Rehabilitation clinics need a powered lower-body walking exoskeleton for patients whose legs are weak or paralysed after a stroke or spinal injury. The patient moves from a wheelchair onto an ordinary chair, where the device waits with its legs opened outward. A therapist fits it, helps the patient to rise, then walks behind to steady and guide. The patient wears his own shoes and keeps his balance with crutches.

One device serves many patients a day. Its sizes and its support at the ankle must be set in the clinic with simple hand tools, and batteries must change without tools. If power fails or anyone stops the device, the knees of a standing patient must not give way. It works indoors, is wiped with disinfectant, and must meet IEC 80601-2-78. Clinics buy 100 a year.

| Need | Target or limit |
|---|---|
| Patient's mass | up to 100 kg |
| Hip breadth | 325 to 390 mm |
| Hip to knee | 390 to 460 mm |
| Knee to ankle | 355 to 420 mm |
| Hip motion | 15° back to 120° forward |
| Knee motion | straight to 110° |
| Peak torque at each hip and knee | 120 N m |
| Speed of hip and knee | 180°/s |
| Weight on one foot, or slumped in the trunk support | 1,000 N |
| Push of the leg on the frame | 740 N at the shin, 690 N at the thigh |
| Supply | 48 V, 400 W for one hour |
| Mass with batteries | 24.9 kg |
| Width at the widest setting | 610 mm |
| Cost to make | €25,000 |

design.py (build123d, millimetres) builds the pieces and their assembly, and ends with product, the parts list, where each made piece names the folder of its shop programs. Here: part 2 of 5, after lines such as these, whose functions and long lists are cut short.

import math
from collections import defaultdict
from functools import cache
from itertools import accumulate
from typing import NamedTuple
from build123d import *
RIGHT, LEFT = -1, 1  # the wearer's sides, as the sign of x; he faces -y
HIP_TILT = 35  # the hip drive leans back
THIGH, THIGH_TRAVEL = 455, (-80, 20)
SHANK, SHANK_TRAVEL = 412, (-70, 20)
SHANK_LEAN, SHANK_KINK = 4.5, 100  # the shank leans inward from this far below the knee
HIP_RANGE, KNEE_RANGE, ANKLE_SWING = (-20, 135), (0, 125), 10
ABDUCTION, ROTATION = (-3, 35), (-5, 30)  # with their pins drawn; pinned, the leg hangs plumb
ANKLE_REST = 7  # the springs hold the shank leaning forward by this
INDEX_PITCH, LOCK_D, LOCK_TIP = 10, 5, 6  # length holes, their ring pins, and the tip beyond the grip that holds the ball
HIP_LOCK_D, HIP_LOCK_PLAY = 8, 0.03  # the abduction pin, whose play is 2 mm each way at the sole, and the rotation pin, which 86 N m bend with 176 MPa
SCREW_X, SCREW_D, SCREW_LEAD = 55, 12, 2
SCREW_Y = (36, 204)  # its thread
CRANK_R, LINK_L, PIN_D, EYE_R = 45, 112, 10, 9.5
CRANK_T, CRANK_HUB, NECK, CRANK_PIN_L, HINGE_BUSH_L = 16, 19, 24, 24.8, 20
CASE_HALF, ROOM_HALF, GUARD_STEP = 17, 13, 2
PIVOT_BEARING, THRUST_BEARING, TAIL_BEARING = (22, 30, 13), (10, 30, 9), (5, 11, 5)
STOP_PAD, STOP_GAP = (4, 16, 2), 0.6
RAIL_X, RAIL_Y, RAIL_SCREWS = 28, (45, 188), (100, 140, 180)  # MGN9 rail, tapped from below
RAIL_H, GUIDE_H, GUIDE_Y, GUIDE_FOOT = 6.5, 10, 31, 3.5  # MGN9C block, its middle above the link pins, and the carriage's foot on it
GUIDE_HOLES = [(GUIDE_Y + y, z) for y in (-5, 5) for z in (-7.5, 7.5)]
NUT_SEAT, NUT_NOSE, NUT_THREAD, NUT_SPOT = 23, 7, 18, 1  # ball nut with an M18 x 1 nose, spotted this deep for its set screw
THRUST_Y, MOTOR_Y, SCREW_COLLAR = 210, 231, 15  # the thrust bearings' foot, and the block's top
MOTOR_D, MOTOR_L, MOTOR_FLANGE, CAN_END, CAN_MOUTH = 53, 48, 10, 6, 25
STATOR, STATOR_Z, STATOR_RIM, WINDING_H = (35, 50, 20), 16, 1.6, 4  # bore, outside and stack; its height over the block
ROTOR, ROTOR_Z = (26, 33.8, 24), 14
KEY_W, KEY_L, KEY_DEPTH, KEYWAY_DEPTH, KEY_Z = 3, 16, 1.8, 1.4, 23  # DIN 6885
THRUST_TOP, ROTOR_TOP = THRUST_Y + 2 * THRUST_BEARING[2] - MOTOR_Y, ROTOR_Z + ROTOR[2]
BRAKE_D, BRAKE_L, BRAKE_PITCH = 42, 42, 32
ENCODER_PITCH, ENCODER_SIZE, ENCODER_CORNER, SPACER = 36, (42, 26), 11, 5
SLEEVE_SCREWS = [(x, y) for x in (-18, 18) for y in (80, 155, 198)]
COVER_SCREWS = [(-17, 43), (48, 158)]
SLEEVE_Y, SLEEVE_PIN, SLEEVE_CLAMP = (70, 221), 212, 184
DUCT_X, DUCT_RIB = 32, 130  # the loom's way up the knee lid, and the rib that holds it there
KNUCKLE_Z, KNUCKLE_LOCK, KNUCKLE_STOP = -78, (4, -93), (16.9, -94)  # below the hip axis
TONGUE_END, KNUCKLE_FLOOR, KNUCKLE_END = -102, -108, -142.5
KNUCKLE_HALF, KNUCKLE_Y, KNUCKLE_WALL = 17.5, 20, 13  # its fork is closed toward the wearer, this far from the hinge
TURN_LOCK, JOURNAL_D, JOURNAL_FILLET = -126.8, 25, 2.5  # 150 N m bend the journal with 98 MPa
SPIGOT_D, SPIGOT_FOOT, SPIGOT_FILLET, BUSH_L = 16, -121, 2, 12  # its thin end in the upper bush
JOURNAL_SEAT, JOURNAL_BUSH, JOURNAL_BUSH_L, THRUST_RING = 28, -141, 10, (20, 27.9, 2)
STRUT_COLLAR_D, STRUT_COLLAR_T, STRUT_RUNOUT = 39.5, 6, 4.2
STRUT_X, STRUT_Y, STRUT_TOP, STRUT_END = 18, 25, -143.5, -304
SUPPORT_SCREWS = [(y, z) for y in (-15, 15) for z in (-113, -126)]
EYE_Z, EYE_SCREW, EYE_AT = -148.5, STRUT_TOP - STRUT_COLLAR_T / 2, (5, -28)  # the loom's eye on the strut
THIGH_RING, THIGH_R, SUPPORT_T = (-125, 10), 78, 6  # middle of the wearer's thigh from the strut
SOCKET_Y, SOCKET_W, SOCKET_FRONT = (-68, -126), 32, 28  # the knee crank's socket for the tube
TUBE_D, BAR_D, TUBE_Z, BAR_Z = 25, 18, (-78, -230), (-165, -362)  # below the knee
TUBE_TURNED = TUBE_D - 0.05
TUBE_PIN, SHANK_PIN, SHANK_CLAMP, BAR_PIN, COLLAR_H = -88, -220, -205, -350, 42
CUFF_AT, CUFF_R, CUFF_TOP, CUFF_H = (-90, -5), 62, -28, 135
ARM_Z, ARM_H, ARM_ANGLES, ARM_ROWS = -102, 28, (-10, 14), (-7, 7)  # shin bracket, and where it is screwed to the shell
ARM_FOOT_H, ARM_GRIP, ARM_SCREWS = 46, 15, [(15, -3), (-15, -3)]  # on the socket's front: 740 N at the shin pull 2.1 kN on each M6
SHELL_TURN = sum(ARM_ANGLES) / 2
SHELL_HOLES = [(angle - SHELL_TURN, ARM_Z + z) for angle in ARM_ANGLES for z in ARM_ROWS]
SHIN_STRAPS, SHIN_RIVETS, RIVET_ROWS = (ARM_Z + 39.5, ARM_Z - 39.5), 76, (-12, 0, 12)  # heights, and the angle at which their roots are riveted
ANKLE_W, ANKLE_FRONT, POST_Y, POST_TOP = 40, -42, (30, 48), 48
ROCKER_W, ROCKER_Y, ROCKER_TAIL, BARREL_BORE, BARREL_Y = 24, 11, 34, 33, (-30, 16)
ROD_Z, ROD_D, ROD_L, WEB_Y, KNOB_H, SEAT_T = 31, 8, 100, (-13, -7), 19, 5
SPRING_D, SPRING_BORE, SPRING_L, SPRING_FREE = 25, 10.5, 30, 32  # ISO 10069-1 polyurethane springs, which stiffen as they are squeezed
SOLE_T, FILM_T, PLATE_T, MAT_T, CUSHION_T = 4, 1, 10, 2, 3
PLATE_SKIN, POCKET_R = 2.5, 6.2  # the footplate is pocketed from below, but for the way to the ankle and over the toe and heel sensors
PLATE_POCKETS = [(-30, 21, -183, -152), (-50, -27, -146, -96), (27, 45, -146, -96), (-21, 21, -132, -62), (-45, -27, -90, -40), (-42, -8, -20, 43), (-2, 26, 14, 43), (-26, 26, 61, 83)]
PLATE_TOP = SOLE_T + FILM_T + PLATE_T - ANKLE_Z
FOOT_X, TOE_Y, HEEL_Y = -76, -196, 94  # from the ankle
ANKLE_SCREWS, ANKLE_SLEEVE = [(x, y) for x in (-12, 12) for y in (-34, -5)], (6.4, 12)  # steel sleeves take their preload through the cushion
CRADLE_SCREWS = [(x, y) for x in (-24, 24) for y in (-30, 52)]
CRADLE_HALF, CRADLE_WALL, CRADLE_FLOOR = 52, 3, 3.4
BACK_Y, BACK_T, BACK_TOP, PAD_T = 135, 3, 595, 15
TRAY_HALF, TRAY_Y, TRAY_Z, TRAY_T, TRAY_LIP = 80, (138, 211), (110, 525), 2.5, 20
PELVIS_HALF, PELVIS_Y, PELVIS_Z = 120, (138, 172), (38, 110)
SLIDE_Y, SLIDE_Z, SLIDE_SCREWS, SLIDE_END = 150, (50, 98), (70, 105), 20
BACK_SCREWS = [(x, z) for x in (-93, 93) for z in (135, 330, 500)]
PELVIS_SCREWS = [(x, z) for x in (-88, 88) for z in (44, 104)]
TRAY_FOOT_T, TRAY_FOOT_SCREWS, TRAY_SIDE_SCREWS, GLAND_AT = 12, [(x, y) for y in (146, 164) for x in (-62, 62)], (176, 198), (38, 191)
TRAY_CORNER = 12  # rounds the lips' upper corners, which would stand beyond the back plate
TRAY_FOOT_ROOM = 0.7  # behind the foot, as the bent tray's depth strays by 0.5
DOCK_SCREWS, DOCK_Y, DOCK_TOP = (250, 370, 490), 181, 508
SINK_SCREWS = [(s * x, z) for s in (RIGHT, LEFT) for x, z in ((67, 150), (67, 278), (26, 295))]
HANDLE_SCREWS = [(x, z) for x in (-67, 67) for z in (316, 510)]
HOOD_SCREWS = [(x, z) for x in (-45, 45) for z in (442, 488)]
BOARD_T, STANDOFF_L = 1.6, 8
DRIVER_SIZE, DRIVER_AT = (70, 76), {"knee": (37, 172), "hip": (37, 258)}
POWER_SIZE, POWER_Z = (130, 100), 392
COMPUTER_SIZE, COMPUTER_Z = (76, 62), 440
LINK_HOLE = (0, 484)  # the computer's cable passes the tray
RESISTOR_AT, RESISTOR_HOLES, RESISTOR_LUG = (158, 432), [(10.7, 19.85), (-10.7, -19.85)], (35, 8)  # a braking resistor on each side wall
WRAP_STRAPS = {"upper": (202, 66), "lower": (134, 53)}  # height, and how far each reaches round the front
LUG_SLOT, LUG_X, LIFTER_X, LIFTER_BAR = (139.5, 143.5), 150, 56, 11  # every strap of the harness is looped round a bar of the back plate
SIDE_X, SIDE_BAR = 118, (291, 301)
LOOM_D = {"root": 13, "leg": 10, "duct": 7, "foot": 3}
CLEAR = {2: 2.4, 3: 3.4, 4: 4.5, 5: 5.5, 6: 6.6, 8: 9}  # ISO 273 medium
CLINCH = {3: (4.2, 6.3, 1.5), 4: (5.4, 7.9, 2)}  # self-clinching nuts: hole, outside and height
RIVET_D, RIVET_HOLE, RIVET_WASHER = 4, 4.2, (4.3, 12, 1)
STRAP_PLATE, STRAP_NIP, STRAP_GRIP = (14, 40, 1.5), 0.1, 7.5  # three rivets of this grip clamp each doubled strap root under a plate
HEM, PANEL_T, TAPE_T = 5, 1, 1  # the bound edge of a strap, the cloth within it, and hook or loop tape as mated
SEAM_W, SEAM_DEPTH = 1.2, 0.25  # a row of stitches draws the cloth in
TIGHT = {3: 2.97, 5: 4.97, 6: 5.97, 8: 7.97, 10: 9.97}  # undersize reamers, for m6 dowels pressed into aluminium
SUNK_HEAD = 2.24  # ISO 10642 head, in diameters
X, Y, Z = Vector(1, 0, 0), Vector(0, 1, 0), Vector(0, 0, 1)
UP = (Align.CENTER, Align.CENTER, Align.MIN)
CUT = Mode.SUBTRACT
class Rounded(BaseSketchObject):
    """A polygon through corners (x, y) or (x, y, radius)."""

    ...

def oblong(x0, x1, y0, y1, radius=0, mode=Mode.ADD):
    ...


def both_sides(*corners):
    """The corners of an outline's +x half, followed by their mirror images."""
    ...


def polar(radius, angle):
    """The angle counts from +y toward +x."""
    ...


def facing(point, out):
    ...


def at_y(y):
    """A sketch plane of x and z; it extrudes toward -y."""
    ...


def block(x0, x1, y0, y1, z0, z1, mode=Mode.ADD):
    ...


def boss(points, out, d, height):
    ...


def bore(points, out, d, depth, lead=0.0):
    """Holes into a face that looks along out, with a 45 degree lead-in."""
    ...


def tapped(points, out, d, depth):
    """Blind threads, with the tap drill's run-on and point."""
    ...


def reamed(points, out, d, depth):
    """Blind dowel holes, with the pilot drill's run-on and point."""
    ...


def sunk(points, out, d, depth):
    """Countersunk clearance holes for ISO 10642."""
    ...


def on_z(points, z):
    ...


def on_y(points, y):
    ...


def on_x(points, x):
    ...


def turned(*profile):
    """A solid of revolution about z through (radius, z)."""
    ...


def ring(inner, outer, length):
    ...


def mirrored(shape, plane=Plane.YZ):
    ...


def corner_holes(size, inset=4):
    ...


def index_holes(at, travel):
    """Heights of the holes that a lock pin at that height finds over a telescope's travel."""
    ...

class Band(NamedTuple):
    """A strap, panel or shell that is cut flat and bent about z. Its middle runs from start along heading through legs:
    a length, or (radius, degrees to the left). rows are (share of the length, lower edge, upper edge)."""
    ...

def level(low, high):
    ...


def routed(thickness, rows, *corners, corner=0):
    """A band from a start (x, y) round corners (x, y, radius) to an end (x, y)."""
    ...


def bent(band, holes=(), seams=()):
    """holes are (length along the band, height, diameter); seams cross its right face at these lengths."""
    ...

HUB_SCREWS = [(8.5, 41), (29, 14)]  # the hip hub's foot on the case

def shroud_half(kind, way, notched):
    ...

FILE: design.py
def make_right_hip_outer_shroud():
    return shroud_half("hip", -1, notched=False)


def make_left_knee_inner_shroud():
    return shroud_half("knee", 1, notched=False)


def make_left_knee_outer_shroud():
    return shroud_half("knee", -1, notched=True)


def make_right_knee_inner_shroud():
    return shroud_half("knee", -1, notched=False)


def make_right_knee_outer_shroud():
    return shroud_half("knee", 1, notched=True)


def make_right_knee_cover():
    """Covers the knee's encoder, and leads the loom up the lid to the motor."""
    top, wall, edge = CASE_HALF + 17, 1.6, SLEEVE_HALF + 0.3
    with BuildPart() as cover:
        with BuildSketch(Plane.XY.offset(CASE_HALF)):
            Rounded((-23, -23, 22), (23, -23, 22), (23, 36, 3), (43, 36, 3), (43, 150, 5), (54, 152, 3), (54, 166, 3), (45, 168), (45, 184), (edge, 184), (edge, SLEEVE_Y[0] - 0.3), (-23, SLEEVE_Y[0] - 0.3))
        extrude(amount=top - CASE_HALF)
        with BuildSketch(Plane.XY.offset(CASE_HALF)):
            Rounded((wall - 23, wall - 23, 22 - wall), (23 - wall, wall - 23, 22 - wall), (23 - wall, 46), (43 - wall, 46), (43 - wall, 190), (edge + wall, 190), (edge + wall, SLEEVE_Y[0] - 2), (wall - 23, SLEEVE_Y[0] - 2))
        extrude(amount=top - CASE_HALF - wall, mode=CUT)
        boss([(*COVER_SCREWS[0], CASE_HALF)], Z, 10, top - CASE_HALF)
        block(-23, -15, FOOT_WIRE_Y - 6, FOOT_WIRE_Y + 6, CASE_HALF, top)
        block(edge, 43, DUCT_RIB - 2, DUCT_RIB + 2, CASE_HALF, top)
        bore(on_z(COVER_SCREWS, top), Z, CLEAR[3], 20)
        bore(on_z(COVER_SCREWS, top), Z, 6.2, top - CASE_HALF - 6)
        for size, at, along in (("leg", (DUCT_X, 41), Y), ("duct", (DUCT_X, DUCT_RIB), Y), ("foot", (-19, FOOT_WIRE_Y), X)):
            with BuildSketch(Plane(origin=(*at, CASE_HALF), x_dir=Z, z_dir=along)):  # saddles that clamp the loom to the lid
                SlotOverall(2 * LOOM_D[size], LOOM_D[size])
            extrude(amount=6, both=True, mode=CUT)
    return cover.part


FOOT_WIRE_Y, SLEEVE_HALF = 59, 23


def make_left_knee_cover():
    return mirrored(make_right_knee_cover(), Plane.XY)


HUB_H, HUB_D, HUB_AT, HIP_PAD_T = 19, 64, polar(10, 85), 6


def make_left_hip_hub():
    """The round flat hub on the hip's inner side, over its encoder."""
    foot, top = -CASE_HALF, -CASE_HALF - HUB_H
    with BuildPart() as hub:
        with BuildSketch(Plane.XY.offset(foot)):
            Rounded((-23, -23, 22), (23, -23, 22), (23, 32, 6), (4, 32, 10), (-23, 19, 18))
        extrude(amount=0.8 - HUB_H)
        with BuildSketch(Plane.XY.offset(foot)):
            Rounded((3, 28), (13, 28), (13, 45.5, 4), (4.5, 45.5, 4))
            oblong(20, 34, 9, 19, 4)
        extrude(amount=-4)
        boss([HUB_AT + Z * top], Z, HUB_D, 2.5)
        with BuildSketch(Plane.XY.offset(foot)):
            Rounded((-21.4, -21.4, 20.4), (21.4, -21.4, 20.4), (21.4, 30.4, 4), (4.4, 30.4, 8.4), (-21.4, 18, 16.4))
        extrude(amount=2.5 - HUB_H, mode=CUT)
        block(13, 19, 28, 34, foot, foot - 9, CUT)  # the encoder's wires leave
        bore(on_z(HUB_SCREWS, top), -Z, CLEAR[3], HUB_H)
        bore(on_z(HUB_SCREWS, top), -Z, 6.2, HUB_H - 4)
    return hub.part


def make_right_hip_hub():
    return mirrored(make_left_hip_hub(), Plane.XY)


def make_hip_pad():
    with BuildPart() as pad:
        Cylinder(HUB_D / 2, HIP_PAD_T, align=UP)
        with Locations((0, 0, HIP_PAD_T - SEAM_DEPTH)):  # the seam of its bound edge
            add(ring(HUB_D - 2 * HEM - SEAM_W, HUB_D - 2 * HEM + SEAM_W, SEAM_DEPTH), mode=CUT)
    return pad.part


def make_stop_pad():
    with BuildPart() as pad:
        Box(*STOP_PAD, align=UP)
    return pad.part


# ---------------------------------------------------------------- bought for the drives
def make_ball_screw():
    """Along z, at its distances from the pivot; the ends are machined for a 685, two 7200 B, the rotor's key, an M10 x 1 nut and the brake's hub."""
    low, high = SCREW_Y
    radius, collar, journal, tail, end = SCREW_D / 2, SCREW_COLLAR / 2, THRUST_BEARING[0] / 2, low - TAIL_BEARING[2], MOTOR_Y + MOTOR_L + SHAFT_OUT
    with BuildPart() as screw:
        add(turned((0, tail), (2.2, tail), (2.5, tail + 0.3), (2.5, low), (3.4, low), (3.4, low + 0.5), (radius, low + 1), (radius, high), (collar, high), (collar, THRUST_Y), (journal, THRUST_Y), (journal, SCREW_THREAD[1]), (3, SCREW_THREAD[1]), (3, end), (0, end)))
        extrude(KEY_SEAT * key_outline(), KEY_W, mode=CUT)
    return screw.part


SCREW_THREAD = MOTOR_Y + ROTOR_TOP - 2, MOTOR_Y + ROTOR_TOP + 7
KEY_SEAT = Plane(origin=(THRUST_BEARING[0] / 2 - KEY_DEPTH, 0, MOTOR_Y + KEY_Z), x_dir=Z, z_dir=X)


def key_outline():
    with BuildSketch() as outline:
        SlotOverall(KEY_L, KEY_W)
    return outline.sketch


def make_rotor_key():
    with BuildPart() as key:
        extrude(key_outline(), KEY_W)
    return key.part


def make_ball_nut():
    inner = SCREW_D / 2 + 0.2
    with BuildPart() as nut:
        add(turned((inner, -NUT_NOSE), (NUT_THREAD / 2, -NUT_NOSE), (NUT_THREAD / 2, 0), (12, 0), (12, 21), (11, 22), (inner, 22)))
        for y in (-1, 1):  # flats for a spanner
            block(-12, 12, y * 11, y * 13, 12, 22, CUT)
        bore([(NUT_THREAD / 2, 0, -NUT_NOSE / 2)], X, 4.1, NUT_SPOT)
    return nut.part


def make_guide_rail():
    with BuildPart() as rail:
        block(RAIL_X, RAIL_X + RAIL_H, *RAIL_Y, -4.5, 4.5)
        bore([(RAIL_X + 4.6, RAIL_Y[1], z) for z in (-4.7, 4.7)], Y, 1.6, RAIL_Y[1] - RAIL_Y[0])
        bore([(RAIL_X, y, 0) for y in RAIL_SCREWS], -X, 4, 5.5)
    return rail.part


def make_guide_block():
    with BuildPart() as runner:
        block(RAIL_X + 2, RAIL_X + GUIDE_H, GUIDE_Y - 14.5, GUIDE_Y + 14.5, -10, 10)
        block(RAIL_X, RAIL_X + RAIL_H + 0.05, 0, 2 * GUIDE_Y, -4.55, 4.55, CUT)
        boss([(RAIL_X + 4.6, GUIDE_Y - 14.5, z) for z in (-4.7, 4.7)], Y, 1.5, 29)  # the rows of balls
        bore(on_x(GUIDE_HOLES, RAIL_X + GUIDE_H), X, 3, 3)
    return runner.part


def make_motor():
    """The frameless stator: stack, potted end windings and socket."""
    inner, outer, stack = STATOR
    with BuildPart() as motor:
        with Locations((0, 0, STATOR_Z)):
            add(ring(*STATOR))
        with Locations((0, 0, STATOR_Z - WINDING_H)):
            add(ring(inner + 2.6, outer - 2 * STATOR_RIM, stack + 2 * WINDING_H))
        with BuildSketch(), Locations(MOTOR_SOCKET):  # MR30 socket
            SlotOverall(12, 5.6)
        extrude(amount=STATOR_Z - WINDING_H + 1)
    return motor.part


MOTOR_SOCKET, BRAKE_SOCKET = (0, 21, 0), (-24.5, 0, 32)  # their mouths
ENCODER_HOLES = [(x * ENCODER_PITCH / 2, 0) for x in (-1, 1)]
BRAKE_HOLES = [(0, y * BRAKE_PITCH / 2) for y in (-1, 1)]
SHAFT_OUT = 8.5  # the screw's rear end, beyond the can


def make_motor_rotor():
    return ring(*ROTOR)


def make_brake():
    with BuildPart() as brake:
        add(turned((6.1, 0), (BRAKE_D / 2, 0), (BRAKE_D / 2, BRAKE_L), (6.1, BRAKE_L), (6.1, 8.1), (14, 8.1), (14, 2.9), (6.1, 2.9)))
        block(-27, -18, -4, 4, BRAKE_SOCKET[2], BRAKE_SOCKET[2] + 8)  # JST PH socket
        bore(on_z(BRAKE_HOLES, BRAKE_L), Z, 3.2, BRAKE_L)
        bore(on_z(BRAKE_HOLES, BRAKE_L), Z, 6, 8)
        bore(on_z(ENCODER_HOLES, BRAKE_L), Z, 3, 8)
    return brake.part


def make_brake_disc():
    return turned((3, 0.5), (6, 0.5), (6, 3), (13.5, 3), (13.5, 8), (6, 8), (6, BRAKE_L + 0.5), (0, BRAKE_L + 0.5), (0, SHAFT_OUT), (3, SHAFT_OUT))


def make_encoder_magnet():
    return turned((0, 0), (3, 0), (3, 2.5), (0, 2.5))


def board(size, holes, d=3.2, corner=3):
    with BuildPart() as part:
        with BuildSketch():
            RectangleRounded(*size, corner)
            with Locations(*holes):
                Circle(d / 2, mode=CUT)
        extrude(amount=BOARD_T)
    return part.part


def make_encoder_board():
    return board(ENCODER_SIZE, ENCODER_HOLES, corner=ENCODER_CORNER)


# ================================================================ thigh, shank and foot, drawn for the left leg
TURN_STOP_D, TURN_STOP_R, TURN_STOP_ANGLE, TURN_NOTCH = 6, 18.5, -40, 4.5  # the dowel that ends the strut's turn, in a notch of its collar
TURN_STOP = polar(TURN_STOP_R, TURN_STOP_ANGLE)


def make_knuckle():
    """Hinges on the hip crank's tongue for abduction; the thigh strut turns in its foot."""
    half, top, fork = KNUCKLE_HALF, KNUCKLE_Z + 14, NECK / 2 + 0.1
    with BuildPart() as knuckle:
        with BuildSketch(at_y(KNUCKLE_Y)):
            Rounded((-half, KNUCKLE_END), (half, KNUCKLE_END), (half, -112, 8), (25, -103, 6), (25, -86, 6), (10, top, 12), (-half, top, 13))
        extrude(amount=2 * KNUCKLE_Y)
        with BuildSketch(Plane.XY.offset(KNUCKLE_END)):  # the foot is round outside, where the loom swings past
            oblong(0, half, -KNUCKLE_Y, KNUCKLE_Y)
            oblong(-half, half, -KNUCKLE_Y, KNUCKLE_Y, 15, CUT)
        extrude(amount=KNUCKLE_FOOT, mode=CUT)
        with BuildSketch(Plane.XY.offset(KNUCKLE_FLOOR)):
            oblong(-KNUCKLE_WALL, 40, -fork, fork, 6.2)
        extrude(amount=50, mode=CUT)
        with BuildSketch(Plane.YZ.offset(-KNUCKLE_WALL)):
            oblong(-fork, fork, KNUCKLE_FLOOR, 0, 6.2)
        extrude(amount=50, mode=CUT)
        bore([(0, 0, KNUCKLE_END)], -Z, SPIGOT_D + 2, KNUCKLE_FLOOR - KNUCKLE_END)
        bore([(0, 0, KNUCKLE_END)], -Z, JOURNAL_SEAT, SPIGOT_FOOT + THRUST_RING[2] - KNUCKLE_END, 0.5)
        for x, z, d in ((0, KNUCKLE_Z, TIGHT[PIN_D]), (*KNUCKLE_LOCK, HIP_LOCK_D), (*KNUCKLE_STOP, TIGHT[8])):
            bore([(x, KNUCKLE_Y, z)], Y, d, 2 * KNUCKLE_Y, 0.4)
        bore([(half, 0, TURN_LOCK)], X, HIP_LOCK_D, 2 * half, 0.4)
        reamed([(TURN_STOP.X, y * TURN_STOP.Y, KNUCKLE_END) for y in (-1, 1)], -Z, TIGHT[TURN_STOP_D], 9)
        tapped(on_x(SUPPORT_SCREWS, -half), -X, 5, 9.5)
    return knuckle.part


KNUCKLE_FOOT, SPIGOT_TOP, JOURNAL_PLAY = 26, KNUCKLE_FLOOR + 1.1, 0.04


def make_thigh_strut():
    spigot, journal, collar, under = (SPIGOT_D - JOURNAL_PLAY) / 2, (JOURNAL_D - JOURNAL_PLAY) / 2, STRUT_COLLAR_D / 2, STRUT_TOP - STRUT_COLLAR_T
    notch = [polar(TURN_STOP_R, TURN_STOP_ANGLE + turn) for turn in (ROTATION[0], sum(ROTATION) / 2, ROTATION[1])]
    with BuildPart() as strut:
        add(turned((0, STRUT_END), (collar, STRUT_END), (collar, STRUT_TOP), (journal, STRUT_TOP, JOURNAL_FILLET), (journal, SPIGOT_FOOT - 0.5), (journal - 0.5, SPIGOT_FOOT), (spigot, SPIGOT_FOOT, SPIGOT_FILLET), (spigot, SPIGOT_TOP - 0.5), (spigot - 0.5, SPIGOT_TOP), (0, SPIGOT_TOP)))
        for plane, across in ((Plane.XZ, STRUT_X), (Plane.YZ, STRUT_Y)):  # the flats run out under the collar
            with BuildSketch(plane):
                for s in (-1, 1):
                    oblong(s * (across / 2 - 0.05), s * 30, STRUT_END - 9, under, STRUT_RUNOUT)
            extrude(amount=collar + 1, both=True, mode=CUT)
        with BuildSketch(Plane.XY.offset(STRUT_TOP)):  # one notch serves each leg
            for y in (-1, 1):
                SlotArc(Edge.make_three_point_arc(*[(p.X, y * p.Y) for p in notch]), TURN_STOP_D + 0.1)
        extrude(amount=-TURN_NOTCH, mode=CUT)
        tapped([(0, 0, SPIGOT_TOP)], Z, 5, 8)
        tapped([(collar, 0, EYE_SCREW)], X, 3, 8)
        bore([(journal, 0, TURN_LOCK)], X, HIP_LOCK_D, JOURNAL_D)
        bore([(0, STRUT_Y / 2, z) for z in index_holes(SLEEVE_PIN - THIGH, (-THIGH_TRAVEL[1], -THIGH_TRAVEL[0]))], Y, LOCK_D + 0.1, STRUT_Y)
        with BuildSketch(Plane.YZ.offset(STRUT_X / 2)):  # the clamp screw's groove ends the travel
            with Locations((0, SLEEVE_CLAMP - THIGH - sum(THIGH_TRAVEL) / 2)):
                SlotCenterToCenter(THIGH_TRAVEL[1] - THIGH_TRAVEL[0], GROOVE_W, rotation=90)
        extrude(amount=-GROOVE_DEPTH, mode=CUT)
    return strut.part


GROOVE_W, GROOVE_DEPTH = 6.2, 2


def make_strut_washer():
    return turned((CLEAR[5] / 2, 0), (11, 0), (11, 3), (10.5, 3.5), (SUNK_HEAD * 2.5, 3.5), (CLEAR[5] / 2, 3.5 - (SUNK_HEAD * 5 - CLEAR[5]) / 2))


def make_thigh_sleeve():
    """A channel on the knee lid, in which the strut slides; z = 0 lies on the lid."""
    high = STRUT_X + 3
    with BuildPart() as sleeve:
        with BuildSketch():
            oblong(-SLEEVE_HALF, SLEEVE_HALF, *SLEEVE_Y, 3)
        extrude(amount=SLEEVE_LIP)
        with BuildSketch():
            Rounded(*both_sides((14, SLEEVE_Y[0]), (14, 88, 8), (17, 96, 8), (17, 140, 8), (14, 148, 8), (14, 162, 8), (SLEEVE_HALF, 170, 3), (SLEEVE_HALF, SLEEVE_Y[1], 3)))
        extrude(amount=high)
        with BuildSketch():
            oblong(-11, 11, 172, SLEEVE_Y[1], 3)
        extrude(amount=high + 5)
        block(-STRUT_Y / 2, STRUT_Y / 2, 0, 300, 0, STRUT_X, CUT)
        bore(on_z(SLEEVE_SCREWS, high), Z, CLEAR[4], high)
        bore(on_z([p for p in SLEEVE_SCREWS if p[1] > 170], high), Z, 7.5, high - SLEEVE_LIP)
        bore([(0, SLEEVE_CLAMP, high + 5)], Z, 6, 9)
        bore([(SLEEVE_HALF, SLEEVE_PIN, STRUT_X / 2)], X, LOCK_D + 0.1, 2 * SLEEVE_HALF)
    return sleeve.part


SLEEVE_LIP = 7


THIGH_DROP, THIGH_RIVETS = 68, {"flap": 40, "band": 120}  # the thigh strap slopes down toward the inside of the leg; angles from the front toward the strut
SUPPORT_GRIP, SUPPORT_FRONT, SUPPORT_BACK = 12, 19.5, 23  # the knee shroud turns close past the arm, so its front screws lie in open pockets
SUPPORT_POCKET, SUPPORT_NOSE = (10.4, 25), 32  # a pocket's width and length; the plate's front edge ends blunt, this far outboard of the thigh's middle


def thigh_line(angle):
    """Height of the thigh strap's middle."""
    return -141 - THIGH_DROP * math.sin(math.radians(angle - 90) / 2) ** 2


def round_limb(radius, angle, z):
    """The angle counts from the limb's front toward +x."""
    return polar(radius, 180 - angle) + Z * z


def make_left_thigh_support():
    """A curved plate round the outside and front of the thigh, with a tongue toward the hip and an arm to the knuckle: 690 N bend the arm with 14 MPa."""
    centre, face = Vector(*THIGH_RING), -KNUCKLE_HALF
    with BuildPart() as support:
        with BuildSketch(Plane.XY.offset(-220)):
            with Locations(centre):
                Circle(THIGH_R)
        extrude(amount=160)
        with BuildSketch(Plane.YZ.offset(centre.X + SUPPORT_NOSE)):
            Rounded((-58, -187, 8), (-10, -169, 40), (58, -171, 10), (58, -117, 10), (38, -109, 8), (28, -72, 18), (-22, -72, 18), (-39, -113, 10), (-58, -127, 8))
        extrude(amount=THIGH_R + 1, mode=Mode.INTERSECT)
        with BuildSketch(Plane.XY.offset(KNUCKLE_END)):
            Rounded((face, -SUPPORT_FRONT), (face, SUPPORT_BACK, 2), (-47, SUPPORT_BACK, 10), (-51, 33), (-70, 33), (-70, -32), (-62, -32), (-51, -SUPPORT_FRONT, 12))
        extrude(amount=42)
        bore([centre], Z, 2 * (THIGH_R - SUPPORT_T), 220)
        bore(on_x(SUPPORT_SCREWS, face), X, CLEAR[5], SUPPORT_GRIP)
        bore(on_x(SUPPORT_SCREWS, face - SUPPORT_GRIP), X, SUPPORT_POCKET[0], 50)
        with BuildSketch(Plane.YZ.offset(face - SUPPORT_GRIP)):
            with Locations(*SUPPORT_SCREWS[:2]):
                Rectangle(SUPPORT_FRONT, SUPPORT_POCKET[0], align=(Align.MAX, Align.CENTER))
        extrude(amount=-SUPPORT_POCKET[1], mode=CUT)
        bore([(face, 0, TURN_LOCK)], X, HIP_LOCK_D + 3, 8)  # for the lock pin's tip
        for angle in THIGH_RIVETS.values():
            bore([centre + round_limb(THIGH_R + 1, angle, thigh_line(angle) + z) for z in RIVET_ROWS], round_limb(1, angle, 0), RIVET_HOLE, SUPPORT_T + 2)
            bore([centre + round_limb(THIGH_R + STRAP_ROOT_T - STRAP_GRIP, angle, thigh_line(angle) + z) for z in RIVET_ROWS], round_limb(1, angle, 0), 2 * RIVET_D, SUPPORT_T)  # the heads lie under its face
    return support.part


def make_right_thigh_support():
    return mirrored(make_left_thigh_support())


def make_left_loom_eye():
    """Holds the loom in front of the thigh strut's collar."""
    collar = STRUT_COLLAR_D / 2
    with BuildPart() as eye:
        with BuildSketch(Plane.XY.offset(EYE_Z - 5)):
            Rounded((collar + 3, 5, 1), (collar + 3, -11, 12), (EYE_AT[0] + 6, EYE_AT[1] + 3), EYE_AT, (EYE_AT[0], 5))
            with Locations(EYE_AT):
                Circle(LOOM_D["leg"] / 2 + 2.5)
                Circle(LOOM_D["leg"] / 2, mode=CUT)
                Rectangle(12, 4, align=(Align.MAX, Align.CENTER), mode=CUT)  # it springs open over the loom
            Circle(collar, mode=CUT)
        extrude(amount=10)
        bore([(collar + 3, 0, EYE_SCREW)], X, CLEAR[3], 4)
    return eye.part


def make_right_loom_eye():
    return mirrored(make_left_loom_eye())


def make_shank_tube():
    """Turned for the glue in its two sockets, and reamed H7 for the strut."""
    top, end = TUBE_Z
    radius = TUBE_TURNED / 2
    with BuildPart() as tube:
        add(turned((BAR_D / 2, end), (radius - 0.5, end), (radius, end + 0.5), (radius, top - 0.5), (radius - 0.5, top), (BAR_D / 2, top)))
        bore([(0, radius, TUBE_PIN)], Y, 4, TUBE_D)
        bore([(radius, 0, SHANK_PIN)], X, LOCK_D + 0.1, TUBE_D)
        bore([(-radius, 0, SHANK_CLAMP)], -X, GROOVE_W, radius)
    return tube.part


def make_shank_collar():
    with BuildPart() as collar:
        with BuildSketch(Plane.XY.offset(TUBE_Z[1])):
            Rounded((COLLAR_R, -COLLAR_R, COLLAR_R), (COLLAR_R, COLLAR_R, COLLAR_R), (-6, COLLAR_R, 12), (-COLLAR_LUG, 7, 3), (-COLLAR_LUG, -7, 3), (-6, -COLLAR_R, 12))
        extrude(amount=COLLAR_H)
        bore([(0, 0, TUBE_Z[1] + COLLAR_H)], Z, TUBE_D + 0.05, COLLAR_H, 0.5)
        bore([(-COLLAR_LUG, 0, SHANK_PIN)], -X, LOCK_D + 0.1, COLLAR_LUG + COLLAR_R, 0.4)
        bore([(-COLLAR_LUG, 0, SHANK_CLAMP)], -X, 6, 12)
        bore([(-COLLAR_LUG, 0, COLLAR_CLIP)], -X, 3, 12)
    return collar.part


COLLAR_R, COLLAR_LUG, COLLAR_CLIP = 15, 20, -194
SCALE_DOT, SCALE_DEPTH, SCALE_DOTS = 3, 0.8, [SHANK_PIN + SHANK_TRAVEL[0] - k * INDEX_PITCH for k in range(1, 5)]


def make_shank_strut():
    """Steel, with its length holes on the neutral axis of the knee's and ankle's moments: 147 N m give 272 MPa."""
    top, end = BAR_Z
    radius = BAR_D / 2 - 0.05
    with BuildPart() as strut:
        add(turned((0, end), (radius - 0.8, end), (radius, end + 0.8), (radius, top - 0.8), (radius - 0.8, top), (0, top)))
        bore([(BAR_D / 2, 0, z) for z in index_holes(SHANK_PIN, SHANK_TRAVEL)], X, LOCK_D + 0.1, BAR_D)
        for out in (X, -X):  # the row goes on as a scale of dots
            bore([out * radius + Z * z for z in SCALE_DOTS], out, SCALE_DOT, SCALE_DEPTH)
        bore([(0, BAR_D / 2, BAR_PIN)], Y, 4, BAR_D)
        with BuildSketch(Plane.YZ.offset(-BAR_D / 2)):  # the clamp screw's groove ends the travel
            with Locations((0, SHANK_CLAMP + sum(SHANK_TRAVEL) / 2)):
                SlotCenterToCenter(SHANK_TRAVEL[1] - SHANK_TRAVEL[0], GROOVE_W, rotation=90)
        extrude(amount=GROOVE_DEPTH, mode=CUT)
    return strut.part

def make_left_shin_bracket():
    """An arm from the front of the knee crank's socket round to the front of the shin shell; it tapers from a deep foot."""
    face, front, half = -SOCKET_FRONT, CUFF_AT[1] - CUFF_R, SOCKET_W / 2
    screws = [(x, ARM_Z + z) for z, x in ARM_SCREWS]
    with BuildPart() as arm:
        with BuildSketch(Plane.XY.offset(ARM_Z)):
            Rounded((half, face), (half, front - 9, 46), (CUFF_AT[0] - 20, front - 9, 4), (CUFF_AT[0] - 20, front + 6), (CUFF_AT[0] + 24, front + 6), (CUFF_AT[0] + 34, front, 8), (-half, front, 36), (-half, face))
            with Locations(CUFF_AT):
                Circle(CUFF_R, mode=CUT)
        extrude(amount=ARM_FOOT_H / 2, both=True)
        with BuildSketch(at_y(0)):
            for s in (-1, 1):
                Rounded((-half, ARM_Z + s * ARM_FOOT_H / 2), (-56, ARM_Z + s * ARM_H / 2, 40), (-130, ARM_Z + s * ARM_H / 2), (-130, ARM_Z + s * ARM_FOOT_H / 2))
        extrude(amount=90, mode=CUT)
        block(ARM_SEAM - 0.8, ARM_SEAM + 0.8, front - 9, front - 8.6, ARM_Z - ARM_H, ARM_Z + ARM_H, CUT)
        bore(on_y(screws, face), Y, CLEAR[6], ARM_GRIP)
        bore(on_y(screws, face - ARM_GRIP), Y, 11, 40)
        for angle, z in SHELL_HOLES:
            bore([Vector(*CUFF_AT) + round_limb(CUFF_R - 1, angle + SHELL_TURN, z)], round_limb(-1, angle + SHELL_TURN, 0), 5, 16)
    return arm.part


ARM_SEAM = -66


def make_right_shin_bracket():
    return mirrored(make_left_shin_bracket())


def hoop(thickness, radius, sweep, rows, corner):
    """A band round the origin, with its middle on -y."""
    start = polar(radius, 180 + sweep / 2)
    return Band(thickness, (start.X, start.Y), -sweep / 2, ((radius, sweep),), rows, corner)


SHIN_SHELL = hoop(3, CUFF_R - 1.5, 170, level(CUFF_TOP - CUFF_H + 4, CUFF_TOP - 4), 14)
SHIN_PAD = hoop(8, CUFF_R - 7, 200, level(CUFF_TOP - CUFF_H, CUFF_TOP), 11)
LEG_STRAP_T, LEG_STRAP_HALF, TAB_R, THIGH_PAD_T = 2, 25, 21, 4
STRAP_ROOT_T = LEG_STRAP_T + PANEL_T + STRAP_PLATE[2] - STRAP_NIP


def wound(radius, start, *legs, rows, corner, thickness=LEG_STRAP_T):
    """A strap on a limb's shell of that radius, from that angle on; legs are (how far it stands off the shell, degrees)."""
    middle = radius + thickness / 2
    return Band(thickness, tuple(round_limb(middle, start, 0))[:2], start, tuple((middle + off, sweep) for off, sweep in legs), rows, corner)


def round_thigh(off, start, end, corner, half=LEG_STRAP_HALF, thickness=LEG_STRAP_T):
    middles = [thigh_line(start + (end - start) * k / 8) for k in range(9)]
    return wound(THIGH_R + off, start, (0, end - start), rows=tuple((k / 8, z - half, z + half) for k, z in enumerate(middles)), corner=corner, thickness=thickness)


def rivet_holes(band, angle, z=0):
    return [(band.legs[0][0] * math.radians((angle - band.heading) % 360), z + row, RIVET_HOLE) for row in RIVET_ROWS]


# Each shin strap is riveted on at its root, goes round behind the limb, and shuts with 140 mm of loop tape on a hook band in front.
SHIN_HOOK = wound(CUFF_R, -80, (0, 140), rows=level(-19, 19), corner=4, thickness=TAPE_T)
SHIN_LOOP = wound(CUFF_R + TAPE_T, -80, (0, 130), rows=level(-19, 19), corner=15, thickness=TAPE_T)
SHIN_STRAP = wound(CUFF_R, 62, (0, 36), (TAPE_T, 180), (2 * TAPE_T, 138), rows=level(-LEG_STRAP_HALF, LEG_STRAP_HALF), corner=TAB_R)._replace(square_root=True)
# The thigh strap is lined with loop tape. It laps the hooks of the front flap by 127 mm and those of the rear band by 219 mm;
# 80 mm must stay on each
THIGH_FLAP, THIGH_BAND = round_thigh(0, -62, 51, 10, half=31), round_thigh(0, 110, 285, 6)
THIGH_HOOKS = {"flap": round_thigh(LEG_STRAP_T, -58, 47.5, 5, thickness=TAPE_T), "band": round_thigh(LEG_STRAP_T, 111, 283, 6, thickness=TAPE_T)}
THIGH_STRAP = round_thigh(LEG_STRAP_T + 2 * TAPE_T, 128, 392, TAB_R)
THIGH_LOOP = THIGH_STRAP.layer(TAPE_T, 1, corner=TAB_R)
THIGH_PAD = wound(THIGH_R - SUPPORT_T - THIGH_PAD_T, 18, (0, 116), rows=((0, -189, -125), (0.5, -173, -68), (0.75, -172, -72), (1, -173, -115)), corner=9, thickness=THIGH_PAD_T)
SHIN_PANEL, THIGH_PANEL = SHIN_STRAP.panel(2), THIGH_STRAP.panel()
THIGH_SEAMS = [THIGH_PANEL.length - back for back in (60, 140)]
SHELL_BORES = [(angle, z, CLEAR[5]) for angle, z in SHELL_HOLES] + [(s * SHIN_RIVETS, z + row, RIVET_HOLE) for s in (RIGHT, LEFT) for z in SHIN_STRAPS for row in RIVET_ROWS]
SHIN_SHELL_HOLES = [(SHIN_SHELL.length / 2 + SHIN_SHELL.legs[0][0] * math.radians(angle), z, d) for angle, z, d in SHELL_BORES]
SHIN_STRAP_HOLES, SHIN_PANEL_HOLES = (rivet_holes(band, SHIN_RIVETS) for band in (SHIN_STRAP, SHIN_PANEL))
THIGH_FLAP_HOLES, THIGH_BAND_HOLES = (rivet_holes(band, angle, thigh_line(angle)) for band, angle in zip((THIGH_FLAP, THIGH_BAND), THIGH_RIVETS.values()))


def turned_over(holes):
    return [(along, -z, d) for along, z, d in holes]


def make_shin_shell():
    return bent(SHIN_SHELL, SHIN_SHELL_HOLES)


def make_shin_pad():
    with BuildPart() as pad:
        add(bent(SHIN_PAD))
        for angle, z in SHELL_HOLES:
            with Locations(facing(round_limb(CUFF_R - 7, angle, z), round_limb(1, angle, 0))):
                Cone(5.2, 5.8, 12, mode=CUT)  # round the screws' heads
    return pad.part


def make_shin_hook_band():
    return bent(SHIN_HOOK)


def make_shin_strap():
    return bent(SHIN_STRAP, SHIN_STRAP_HOLES)


def make_shin_strap_panel():
    return bent(SHIN_PANEL, SHIN_PANEL_HOLES)


def make_left_thigh_flap():
    return bent(THIGH_FLAP, THIGH_FLAP_HOLES)


def make_right_thigh_flap():
    return bent(THIGH_FLAP.flipped(), turned_over(THIGH_FLAP_HOLES))


def make_left_thigh_band():
    return bent(THIGH_BAND, THIGH_BAND_HOLES)


def make_right_thigh_band():
    return bent(THIGH_BAND.flipped(), turned_over(THIGH_BAND_HOLES))


def make_thigh_hooks(root, side):
    tape, angle = THIGH_HOOKS[root], THIGH_RIVETS[root]
    holes = rivet_holes(tape, angle, thigh_line(angle))
    return bent(tape, holes) if side == LEFT else bent(tape.flipped(), turned_over(holes))


def make_left_thigh_pad():
    return bent(THIGH_PAD)


def make_right_thigh_pad():
    return bent(THIGH_PAD.flipped())


def make_strap_plate():
    with BuildPart() as plate:
        with BuildSketch():
            RectangleRounded(*STRAP_PLATE[:2], 5)
            with Locations(*[(0, row) for row in RIVET_ROWS]):
                Circle(RIVET_HOLE / 2, mode=CUT)
        extrude(amount=STRAP_PLATE[2])
    return plate.part


def make_left_thigh_strap():
    return bent(THIGH_STRAP)


def make_right_thigh_strap():
    return bent(THIGH_STRAP.flipped())


def make_left_thigh_panel():
    return bent(THIGH_PANEL, seams=THIGH_SEAMS)


def make_right_thigh_panel():
    return bent(THIGH_PANEL.flipped(), seams=THIGH_SEAMS)


def make_left_ankle_rocker():
    """The foot of the shank: socket, spring barrel and pivot tongue, about the ankle's axis."""
    lean, back, top = Z.rotate(Axis.Y, SHANK_LEAN).rotate(Axis.X, ANKLE_REST), Y.rotate(Axis.X, ANKLE_REST), 75
    barrel, half = BARREL_BORE / 2 + 2.5, ROCKER_W / 2 - 0.1
    tongue, socket = both_sides((half, -ROCKER_TAIL, 2), (half, ROD_Z)), [(-11, ROD_Z), (15, ROD_Z), (18, top, 2), (-6.5, top, 2)]
    with BuildPart() as rocker:
        boss([(0, BARREL_Y[1], ROD_Z)], -Y, 2 * barrel, BARREL_Y[1] - BARREL_Y[0])
        for rear, length, corners in ((ROCKER_Y, 2 * ROCKER_Y, tongue), (6, 28, socket)):
            with BuildSketch(at_y(rear)) as section:
                Rounded(*corners)
                with Locations((0, ROD_Z)):
                    Circle(barrel)
                fillet([v for v in section.vertices() if abs(math.hypot(v.X, v.Y - ROD_Z) - barrel) < 0.01 and abs(v.Y - ROD_Z) > 1], 6.2)
            extrude(amount=length)
        for y, out in zip(WEB_Y, (-Y, Y)):  # room for each spring to swing, and its seat
            bore([Vector(0, y, ROD_Z) + out * 40], out, BARREL_BORE, 38.5)
            bore([Vector(0, y, ROD_Z) + out * 40], out, SPRING_D + 1, 40)
        bore([(0, 0, ROD_Z)], Y, ROD_D + 6, 20)
        bore([(ROCKER_W / 2 - 0.1, 0, 0)], X, PIN_D + 2, ROCKER_W, 0.5)
        bore([lean * 80], lean, BAR_D, 80 - SHANK - BAR_Z[1])
        bore([lean * (SHANK + BAR_PIN) + back * 16], back, 4, 32)
    return rocker.part


def make_right_ankle_rocker():
    return mirrored(make_left_ankle_rocker())


def make_left_ankle_housing():
    half, foot, swing = ANKLE_W / 2, PLATE_TOP + CUSHION_T, math.radians(ANKLE_SWING)
    high, low = [(ROCKER_Y / math.cos(swing) - z * math.tan(swing), z) for z in (-14, -40)]  # the stop faces, on which the rocker's tail lands flat
    with BuildPart() as housing:
        with BuildSketch(Plane.YZ.offset(-half)):
            Rounded((ANKLE_FRONT, foot, 1), (4, foot, 3), (POST_Y[1], -42, 6), (POST_Y[1], POST_TOP, 3), (POST_Y[0], POST_TOP, 2), (POST_Y[0], 2, 7), (14, 2, 7), (7, 11, 8), (-8, 11, 8), (-20, -8, 7), (ANKLE_FRONT, -8, 3))
        extrude(amount=ANKLE_W)
        with BuildSketch(Plane.XY.offset(ROCKER_ROOM)):
            RectangleRounded(ROCKER_W, 37.2, 4.2)
        extrude(amount=40, mode=CUT)
        with BuildSketch(Plane.YZ.offset(-half)):  # hollowed from the side of the shoe
            Rounded((ANKLE_FRONT + 5, foot + 18, 7), (11, foot + 18, 7), (POST_Y[1] - 5, low[1], 7), (*low, 2), (*high, 6.2), (-high[0], high[1], 6.2), (-low[0], low[1], 2), (ANKLE_FRONT + 5, low[1], 7))
        extrude(amount=ANKLE_W - 5, mode=CUT)
        bore([(half, 0, 0)], X, TIGHT[PIN_D], ANKLE_W, 0.5)
        bore([(0, POST_Y[1], ROD_Z)], Y, ROD_D, POST_Y[1] - POST_Y[0])
        tapped(on_z(ANKLE_SCREWS, foot), -Z, 6, 13.5)
        tapped([(0, POST_Y[1], HEEL_CLIP)], Y, 3, 7)
    return housing.part


def make_right_ankle_housing():
    return mirrored(make_left_ankle_housing())


ROCKER_ROOM, HEEL_CLIP = -21, -10  # floor of the rocker's pocket, and height of the foot cable's clip behind the housing


def make_ankle_knob():
    """The bright wing nut that squeezes the front spring, on which z = 0 bears."""
    with BuildPart() as knob:
        add(turned((0, 0), (15, 0), (15, KNOB_H, 10), (0, KNOB_H)))
        for x in (-1, 1):
            block(x * 6, x * 20, -20, 20, 4, KNOB_H, CUT)
        tapped([(0, 0, 0)], -Z, ROD_D, KNOB_THREAD)
        bore([(0, 15, NUT_CLAMPS["knob"])], Y, 3, 15)
    return knob.part


KNOB_THREAD, SEAT_D, SEAT_FLATS = 12, 26, 24
NUT_CLAMPS, CLAMP_L, CLAMP_TIP = {"knob": 4, "seat": SEAT_T / 2}, 8, (1.5, 0.8)  # brass-tipped set screws clamp both nuts on the rod, this far from their faces


def make_ankle_seat():
    """The nut that squeezes the rear spring."""
    with BuildPart() as seat:
        add(ring(ROD_D, SEAT_D, SEAT_T))
        for x in (-1, 1):
            block(x * SEAT_FLATS / 2, x * SEAT_D, -SEAT_D, SEAT_D, 0, SEAT_T, CUT)
        bore([(0, SEAT_D / 2, NUT_CLAMPS["seat"])], Y, 3, SEAT_D)  # a key always reaches one of its two clamp screws
    return seat.part


def make_clamp_screw():
    """Its tip stands on z = 0."""
    with BuildPart() as screw:
        with Locations((0, 0, CLAMP_L + CLAMP_TIP[1])):
            add(make_screw("ISO4026", 3, CLAMP_L))
        boss([(0, 0, 0)], Z, *CLAMP_TIP)
    return screw.part


def make_ankle_spring():
    return ring(SPRING_BORE, SPRING_D, SPRING_L)


def make_ankle_cushion():
    with BuildPart() as cushion:
        with BuildSketch():
            oblong(-ANKLE_W / 2, ANKLE_W / 2, ANKLE_FRONT, 3, 2)
            with Locations(*ANKLE_SCREWS):
                Circle(ANKLE_SLEEVE[1] / 2, mode=CUT)
        extrude(amount=CUSHION_T)
    return cushion.part


def foot_outline(grow=0):
    """The sole, with the tab that carries the ankle; its inner edge is kept straight, so that the feet pass by 22 mm on the narrowest hips."""
    toe, heel, tab = 59 + grow, 48 + grow, ANKLE_W / 2 + 2 + grow
    return [(FOOT_X - heel, HEEL_Y + grow, 44), (FOOT_X - heel, -20, 150), (FOOT_X - toe + 2, -115, 120), (FOOT_X - toe + 6, TOE_Y - grow, 46 + grow), (FOOT_X + toe - 16, TOE_Y - grow, 54 + grow), (FOOT_X + toe - 4, -110, 90), (FOOT_X + toe - 4, -78, 16), (tab, ANKLE_FRONT - 6 - grow, 8), (tab, 20 + grow, 14), (FOOT_X + heel, 42 + grow, 12), (FOOT_X + heel, HEEL_Y + grow, 44)]


def make_left_footplate():
    """The ankle's 105 N m bend it by 1.7 mm, with 120 MPa beside the sleeves; 700 N on the forefoot give 147 MPa."""
    with BuildPart() as plate:
        with BuildSketch():
            Rounded(*foot_outline())
            oblong(FILM_SOCKET[0] - 7.5, FILM_SOCKET[0] + 7.5, 10.5, 26.5, POCKET_R, CUT)  # the sensor's socket stands in it
        extrude(amount=PLATE_T)
        with BuildSketch():
            for x0, x1, y0, y1 in PLATE_POCKETS:
                oblong(FOOT_X + x0, FOOT_X + x1, y0, y1, POCKET_R)
        extrude(amount=PLATE_T - PLATE_SKIN, mode=CUT)
        sunk(on_z(ANKLE_SCREWS, 0), -Z, 6, PLATE_T)
        bore([(FOOT_X + x, y, PLATE_T) for x, y in CRADLE_SCREWS], Z, 4, PLATE_T)
    return plate.part


def make_right_footplate():
    return mirrored(make_left_footplate())


def flat(thickness, *corners):
    with BuildPart() as part:
        with BuildSketch():
            Rounded(*corners)
        extrude(amount=thickness)
    return part.part


def underlay(thickness, grow):
    """A layer under the footplate; a key reaches the ankle's screws through it."""
    with BuildPart() as layer:
        add(flat(thickness, *foot_outline(grow)))
        bore(on_z(ANKLE_SCREWS, thickness), Z, 14, thickness)
    return layer.part


def make_sole():
    return underlay(SOLE_T, 1)


def make_foot_mat():
    with BuildPart() as mat:
        add(flat(MAT_T, (FOOT_X - 49, -52, 4), *foot_outline(-2)[2:6], (FOOT_X + 51, -52, 4)))
        bore([(FOOT_X + x, y, MAT_T) for x in (-20, 20) for y in (-110, -135, -160)], Z, 5, MAT_T)  # its dimples are cut through
    return mat.part


FILM_SOCKET, FILM_OUT = (-7, 18, PLATE_T + 12), Y.rotate(Axis.X, 51)  # its mouth looks up under the housing's sloping back, above the footplate


def make_left_foot_sensor():
    mouth, across = Vector(FILM_SOCKET), FILM_OUT.cross(X)
    with BuildPart() as film:
        add(underlay(FILM_T, 0))
        with BuildSketch(Plane.YZ.offset(mouth.X)):  # potted socket
            Rounded((13, 0), (24, 0), *[(p.Y, p.Z) for p in (mouth + across * 7, mouth - across * 4.5, mouth - across * 4.5 - FILM_OUT * 2)])
        extrude(amount=5, both=True)
    return film.part


def make_right_foot_sensor():
    return mirrored(make_left_foot_sensor())


def make_heel_cradle():
    """Holds the shoe between two wings and two heel prongs; its origin lies on the footplate, beside the ankle."""
    inner = CRADLE_HALF - CRADLE_WALL
    with BuildPart() as cradle:
        with BuildSketch():
            Rounded(*both_sides((CRADLE_HALF, -48, 2), (CRADLE_HALF, 16, 10), (42, 40, 30), (42, HEEL_Y - 2, 20)))
        extrude(amount=CRADLE_FLOOR)
        with BuildSketch(Plane.YZ):  # its front lip runs down to the mat
            Rounded((-47, 0), (-47, CRADLE_FLOOR), (-51.5, MAT_T), (-51.5, 0))
        extrude(amount=inner - 2, both=True)
        for x in (-CRADLE_HALF, inner):
            with BuildSketch(Plane.YZ.offset(x)):
                Rounded((-46, 0), (12, 0), (0, 40, 30), (-26, 68, 14), (-62, 46, 12), (-46, 20, 20))
            extrude(amount=CRADLE_WALL)
        with BuildSketch(at_y(HEEL_Y - 2)):
            Rounded(*both_sides((22, 0), (32, 30, 20), (26, 66, 16), (1.5, 70, 2), (1.5, 60, 4), (9, 46, 10), (6, 20, 5)))
        extrude(amount=CRADLE_WALL + 1)
        sunk(on_z(CRADLE_SCREWS, CRADLE_FLOOR), Z, 4, CRADLE_FLOOR)
        bore([INSTEP.from_local_coords((CRADLE_HALF, INSTEP_RIVET))], X, RIVET_HOLE, 2 * CRADLE_HALF)
    return cradle.part


INSTEP = Plane(origin=(0, -30, 36), x_dir=X, z_dir=(0, -math.cos(math.radians(35)), -math.sin(math.radians(35))))  # the instep strap leans forward
# The padded strap from the inner wing carries the ratchet; the toothed ladder strap from the outer wing runs through it.
INSTEP_T, INSTEP_RIVET, INSTEP_ROOT, RATCHET_L, RATCHET_BASE, LADDER_HALF, TOOTH = 2, 6, 14, 30, 3.5, 11, 3
INSTEP_STRAP = routed(INSTEP_T, level(-13, 13), (-CRADLE_HALF - INSTEP_T / 2, INSTEP_RIVET - INSTEP_ROOT), (-CRADLE_HALF - INSTEP_T / 2, 40, 24), (-23, 70, 30), (14, 70, 20), (41, 43), corner=4)
INSTEP_HOLES = [(along, 0, RIVET_HOLE) for along in (INSTEP_ROOT, INSTEP_STRAP.length - RATCHET_L / 2)]
INSTEP_PAD = INSTEP_STRAP.stretch(37, INSTEP_STRAP.length).layer(5, -1, corner=10)._replace(rows=((0, -27, 27), (0.5, -21, 21), (1, -26, 26)))
INSTEP_PAD_HOLES = [(INSTEP_PAD.length - RATCHET_L / 2, 0, RIVET_WASHER[1] + 1)]
RATCHET = Plane(origin=INSTEP_STRAP.at(INSTEP_HOLES[1][0])[0], x_dir=Y - X, z_dir=X + Y).offset(INSTEP_T / 2)


def make_instep_strap():
    return bent(INSTEP_STRAP, INSTEP_HOLES)


def teeth(places, z, high):
    """Ratchet teeth in a sketch, with their steep flanks toward -x, or toward +x where they point down."""
    for x in places:
        Rounded((x, z), (x + math.copysign(TOOTH - 0.4, high), z), (x, z + high))


def make_ladder_strap():
    wing, top = CRADLE_HALF + INSTEP_T / 2, RATCHET_BASE + INSTEP_T
    tip = RATCHET.from_local_coords((42, 0, top - INSTEP_T / 2))
    band = routed(INSTEP_T, level(-LADDER_HALF, LADDER_HALF), (wing, INSTEP_RIVET - INSTEP_ROOT), (wing, tip.Y + tip.X - wing, 12), (tip.X, tip.Y), corner=4)
    with BuildPart() as ladder:
        add(bent(band, INSTEP_HOLES[:1]))
        with BuildSketch(Plane(origin=RATCHET.origin, x_dir=RATCHET.x_dir, z_dir=-RATCHET.y_dir)):
            teeth(range(-5 * TOOTH, 12 * TOOTH, TOOTH), top - 0.01, 1)
        extrude(amount=LADDER_HALF - 3, both=True)
    return ladder.part


def make_ratchet_buckle():
    half, top = RATCHET_L / 2, RATCHET_BASE + INSTEP_T + 1.1
    with BuildPart() as buckle:
        with BuildSketch(Plane.XZ):
            Rounded((-half, 0), (half, 0), (half - 3, 12, 4), (3 - half, 12, 4))
        extrude(amount=LADDER_HALF + 3, both=True)
        block(-half, half, -LADDER_HALF - 0.3, LADDER_HALF + 0.3, RATCHET_BASE, 12, CUT)
        with BuildSketch(Plane.XZ):  # holding pawl, and lever
            oblong(-11, -3, top, 10)
            teeth([-2 * TOOTH], top, -1)
            Rounded((0, top), (10, top), (20, 13, 0.6), (16, 14, 2), (0, 11, 2))
        extrude(amount=LADDER_HALF + 0.3, both=True)
        bore([(0, 0, RATCHET_BASE)], Z, 2 * RIVET_D, RATCHET_BASE - 1)
        bore([(0, 0, RATCHET_BASE)], Z, RIVET_HOLE, RATCHET_BASE)
    return buckle.part


def make_instep_pad():
    return bent(INSTEP_PAD, INSTEP_PAD_HOLES)


# ================================================================ torso
BOARD_Y = TRAY_Y[1] - STANDOFF_L  # underside of the boards in the tray
DRIVER_HOLES = [(side * at[0] + x, at[1] + z) for at in DRIVER_AT.values() for side in (RIGHT, LEFT) for x, z in corner_holes(DRIVER_SIZE)]
POWER_HOLES = [(x, POWER_Z + z) for x, z in corner_holes(POWER_SIZE)]
COMPUTER_HOLES = [(x, COMPUTER_Z + z) for x, z in corner_holes(COMPUTER_SIZE)]
DOCK_HOLE, PLUG_X, CAP_SCREWS = 194, 104, [(151, 517), (190, 517)]


def make_back_plate():
    (upper, _), (lower, _) = WRAP_STRAPS.values()
    lugs = [(108, lower - 44, 12), (LUG_X, lower - 28, 6), (LUG_X, lower + 28, 6), (112, lower + 28, 5.9), (112, upper - 28, 5.9), (LUG_X, upper - 28, 6), (LUG_X, upper + 28, 6), (118, upper + 36, 8), (118, 268, 12), (139, 280, 8)]
    with BuildPart() as plate:
        with BuildSketch(at_y(BACK_Y + BACK_T)):
            Rounded(*both_sides((108, 32, 10), *lugs, (139, 314, 12), (130, 330, 30), (130, 400, 120), (104, 480, 60), (102, 512, 20), (86, 540, 20), (86, BACK_TOP, 10), (28, BACK_TOP, 6), (18, BACK_TOP - 13, 6)))
            for side in (RIGHT, LEFT):
                with Locations((side * LIFTER_X, BACK_TOP - LIFTER_BAR - 3)):
                    SlotOverall(36, 6, mode=CUT)
                with Locations((side * SIDE_X, SIDE_BAR[0] - 2), (side * SIDE_X, SIDE_BAR[1] + 2)):
                    SlotOverall(29, 4, mode=CUT)
                with Locations(*[(side * sum(LUG_SLOT) / 2, z) for z in (upper, lower)]):
                    SlotOverall(42, LUG_SLOT[1] - LUG_SLOT[0], rotation=90, mode=CUT)
        extrude(amount=BACK_T)
        bore(on_y(BACK_SCREWS, BACK_Y), -Y, CLEAR[4], BACK_T)
        bore(on_y(PELVIS_SCREWS, BACK_Y), -Y, CLEAR[5], BACK_T)
    return plate.part


def resistor_seat(side):
    return Plane(origin=(side * (TRAY_HALF - TRAY_T), *RESISTOR_AT), x_dir=Y * -side, z_dir=X * -side)


def make_resistor_nut():
    """Square, so that the resistor's body keeps it from turning."""
    with BuildPart() as nut:
        Box(5.5, 5.5, 1.8, align=UP)
        bore([(0, 0, 0)], -Z, 3, 1.8)
    return nut.part


def make_braking_resistor():
    reach, high = RESISTOR_LUG
    with BuildPart() as resistor:
        with BuildSketch(Plane.XZ):
            Rounded(*both_sides((7.2, 0), (7.2, 15, 4)))
        extrude(amount=25, both=True)
        for x, y in RESISTOR_HOLES:
            block(0, math.copysign(14.7, x), y - 5, y + 5, 0, RESISTOR_FOOT)
        boss([(0, -reach, high)], Y, 2, 2 * reach)
        bore(on_z(RESISTOR_HOLES, RESISTOR_FOOT), Z, 3.2, RESISTOR_FOOT)
    return resistor.part


RESISTOR_FOOT, GLAND_D = 2.5, 25


def make_spine_tray():
    (front, back), t, half = TRAY_Y, TRAY_T, TRAY_HALF
    with BuildPart() as tray:
        with BuildSketch(Plane.XY.offset(TRAY_Z[0])):
            Rounded(*both_sides((half + TRAY_LIP, front + t), (half, front + t, t), (half, back, 2 * t)), *both_sides((-half - TRAY_LIP, front), (t - half, front, 2 * t), (t - half, back - t, t)))
        extrude(amount=TRAY_Z[1] - TRAY_Z[0])
        fillet([e for e in tray.edges().group_by(Axis.Z)[-1] if abs(e.center().X) > half + TRAY_LIP - t], TRAY_CORNER)
        for holes, d in ((DRIVER_HOLES + POWER_HOLES + COMPUTER_HOLES + HOOD_SCREWS, CLINCH[3][0]), (SINK_SCREWS, CLINCH[4][0]), (HANDLE_SCREWS, CLEAR[6]), ([LINK_HOLE], 14)):
            bore(on_y(holes, back), Y, d, t)
        bore(on_y(BACK_SCREWS, front), -Y, CLINCH[4][0], t)
        for side in (RIGHT, LEFT):
            for holes, d in (([(DOCK_Y, z) for z in DOCK_SCREWS], CLINCH[4][0]), ([(y, TRAY_Z[0] + 7) for y in TRAY_SIDE_SCREWS], CLEAR[4]), ([(DOCK_Y, DOCK_HOLE)], 12), (CAP_SCREWS, 3.4)):
                bore(on_x(holes, side * half), X * side, d, t)
            bore([resistor_seat(side).from_local_coords(p) for p in RESISTOR_HOLES], X * -side, CLEAR[3], t)
    return tray.part


def make_tray_foot():
    half, top = TRAY_HALF - TRAY_T, TRAY_Z[0] + TRAY_FOOT_T
    with BuildPart() as foot:
        with BuildSketch(Plane.XY.offset(TRAY_Z[0])):
            oblong(-half, half, TRAY_Y[0], TRAY_Y[1] - TRAY_T - TRAY_FOOT_ROOM, 4)
        extrude(amount=TRAY_FOOT_T)
        with BuildSketch(Plane.XY.offset(top)):
            Rounded(*both_sides((52, 143, 7), (52, 174, 7), (20, 174, 7), (20, 203, 7)))
        extrude(amount=2.5 - TRAY_FOOT_T, mode=CUT)
        bore(on_z(TRAY_FOOT_SCREWS, top), Z, CLEAR[6], TRAY_FOOT_T)
        for side in (RIGHT, LEFT):
            bore([(side * GLAND_AT[0], GLAND_AT[1], top)], Z, GLAND_D, TRAY_FOOT_T)
            tapped([(side * half, y, TRAY_Z[0] + 7) for y in TRAY_SIDE_SCREWS], X * side, 4, 10)
    return foot.part


def make_pelvis_beam():
    with BuildPart() as beam:
        with BuildSketch(at_y(PELVIS_Y[1])):
            oblong(-PELVIS_HALF, PELVIS_HALF, *PELVIS_Z, 4)
        extrude(amount=PELVIS_Y[1] - PELVIS_Y[0])
        block(-PELVIS_HALF, PELVIS_HALF, SLIDE_Y, PELVIS_Y[1], *SLIDE_Z, CUT)
        with BuildSketch(at_y(SLIDE_Y)):
            oblong(-52, 52, SLIDE_Z[0] + 6, SLIDE_Z[1] - 6, 9)
        extrude(amount=SLIDE_Y - PELVIS_Y[0] - 2.5, mode=CUT)
        bore([(side * x, SLIDE_Y, sum(SLIDE_Z) / 2) for x in SLIDE_SCREWS for side in (RIGHT, LEFT)], Y, 8, SLIDE_Y - PELVIS_Y[0])
        tapped(on_y(PELVIS_SCREWS, PELVIS_Y[0]), -Y, 5, 15)
        tapped(on_z(TRAY_FOOT_SCREWS[:2], PELVIS_Z[1]), Z, 6, 12)
        bore(on_z(TRAY_FOOT_SCREWS[2:], PELVIS_Z[1]), Z, 6, PELVIS_Z[1] - SLIDE_Z[1])
    return beam.part


def in_torso(x, y):
    """y and z of a point of the hip drive."""
    point = polar(x, 90 + HIP_TILT) + polar(y, HIP_TILT)
    return point.X, point.Y


SLIDE_CLIP, FLANGE_CLIP = (150, 88), (189, 104)  # screws of the loom's clips
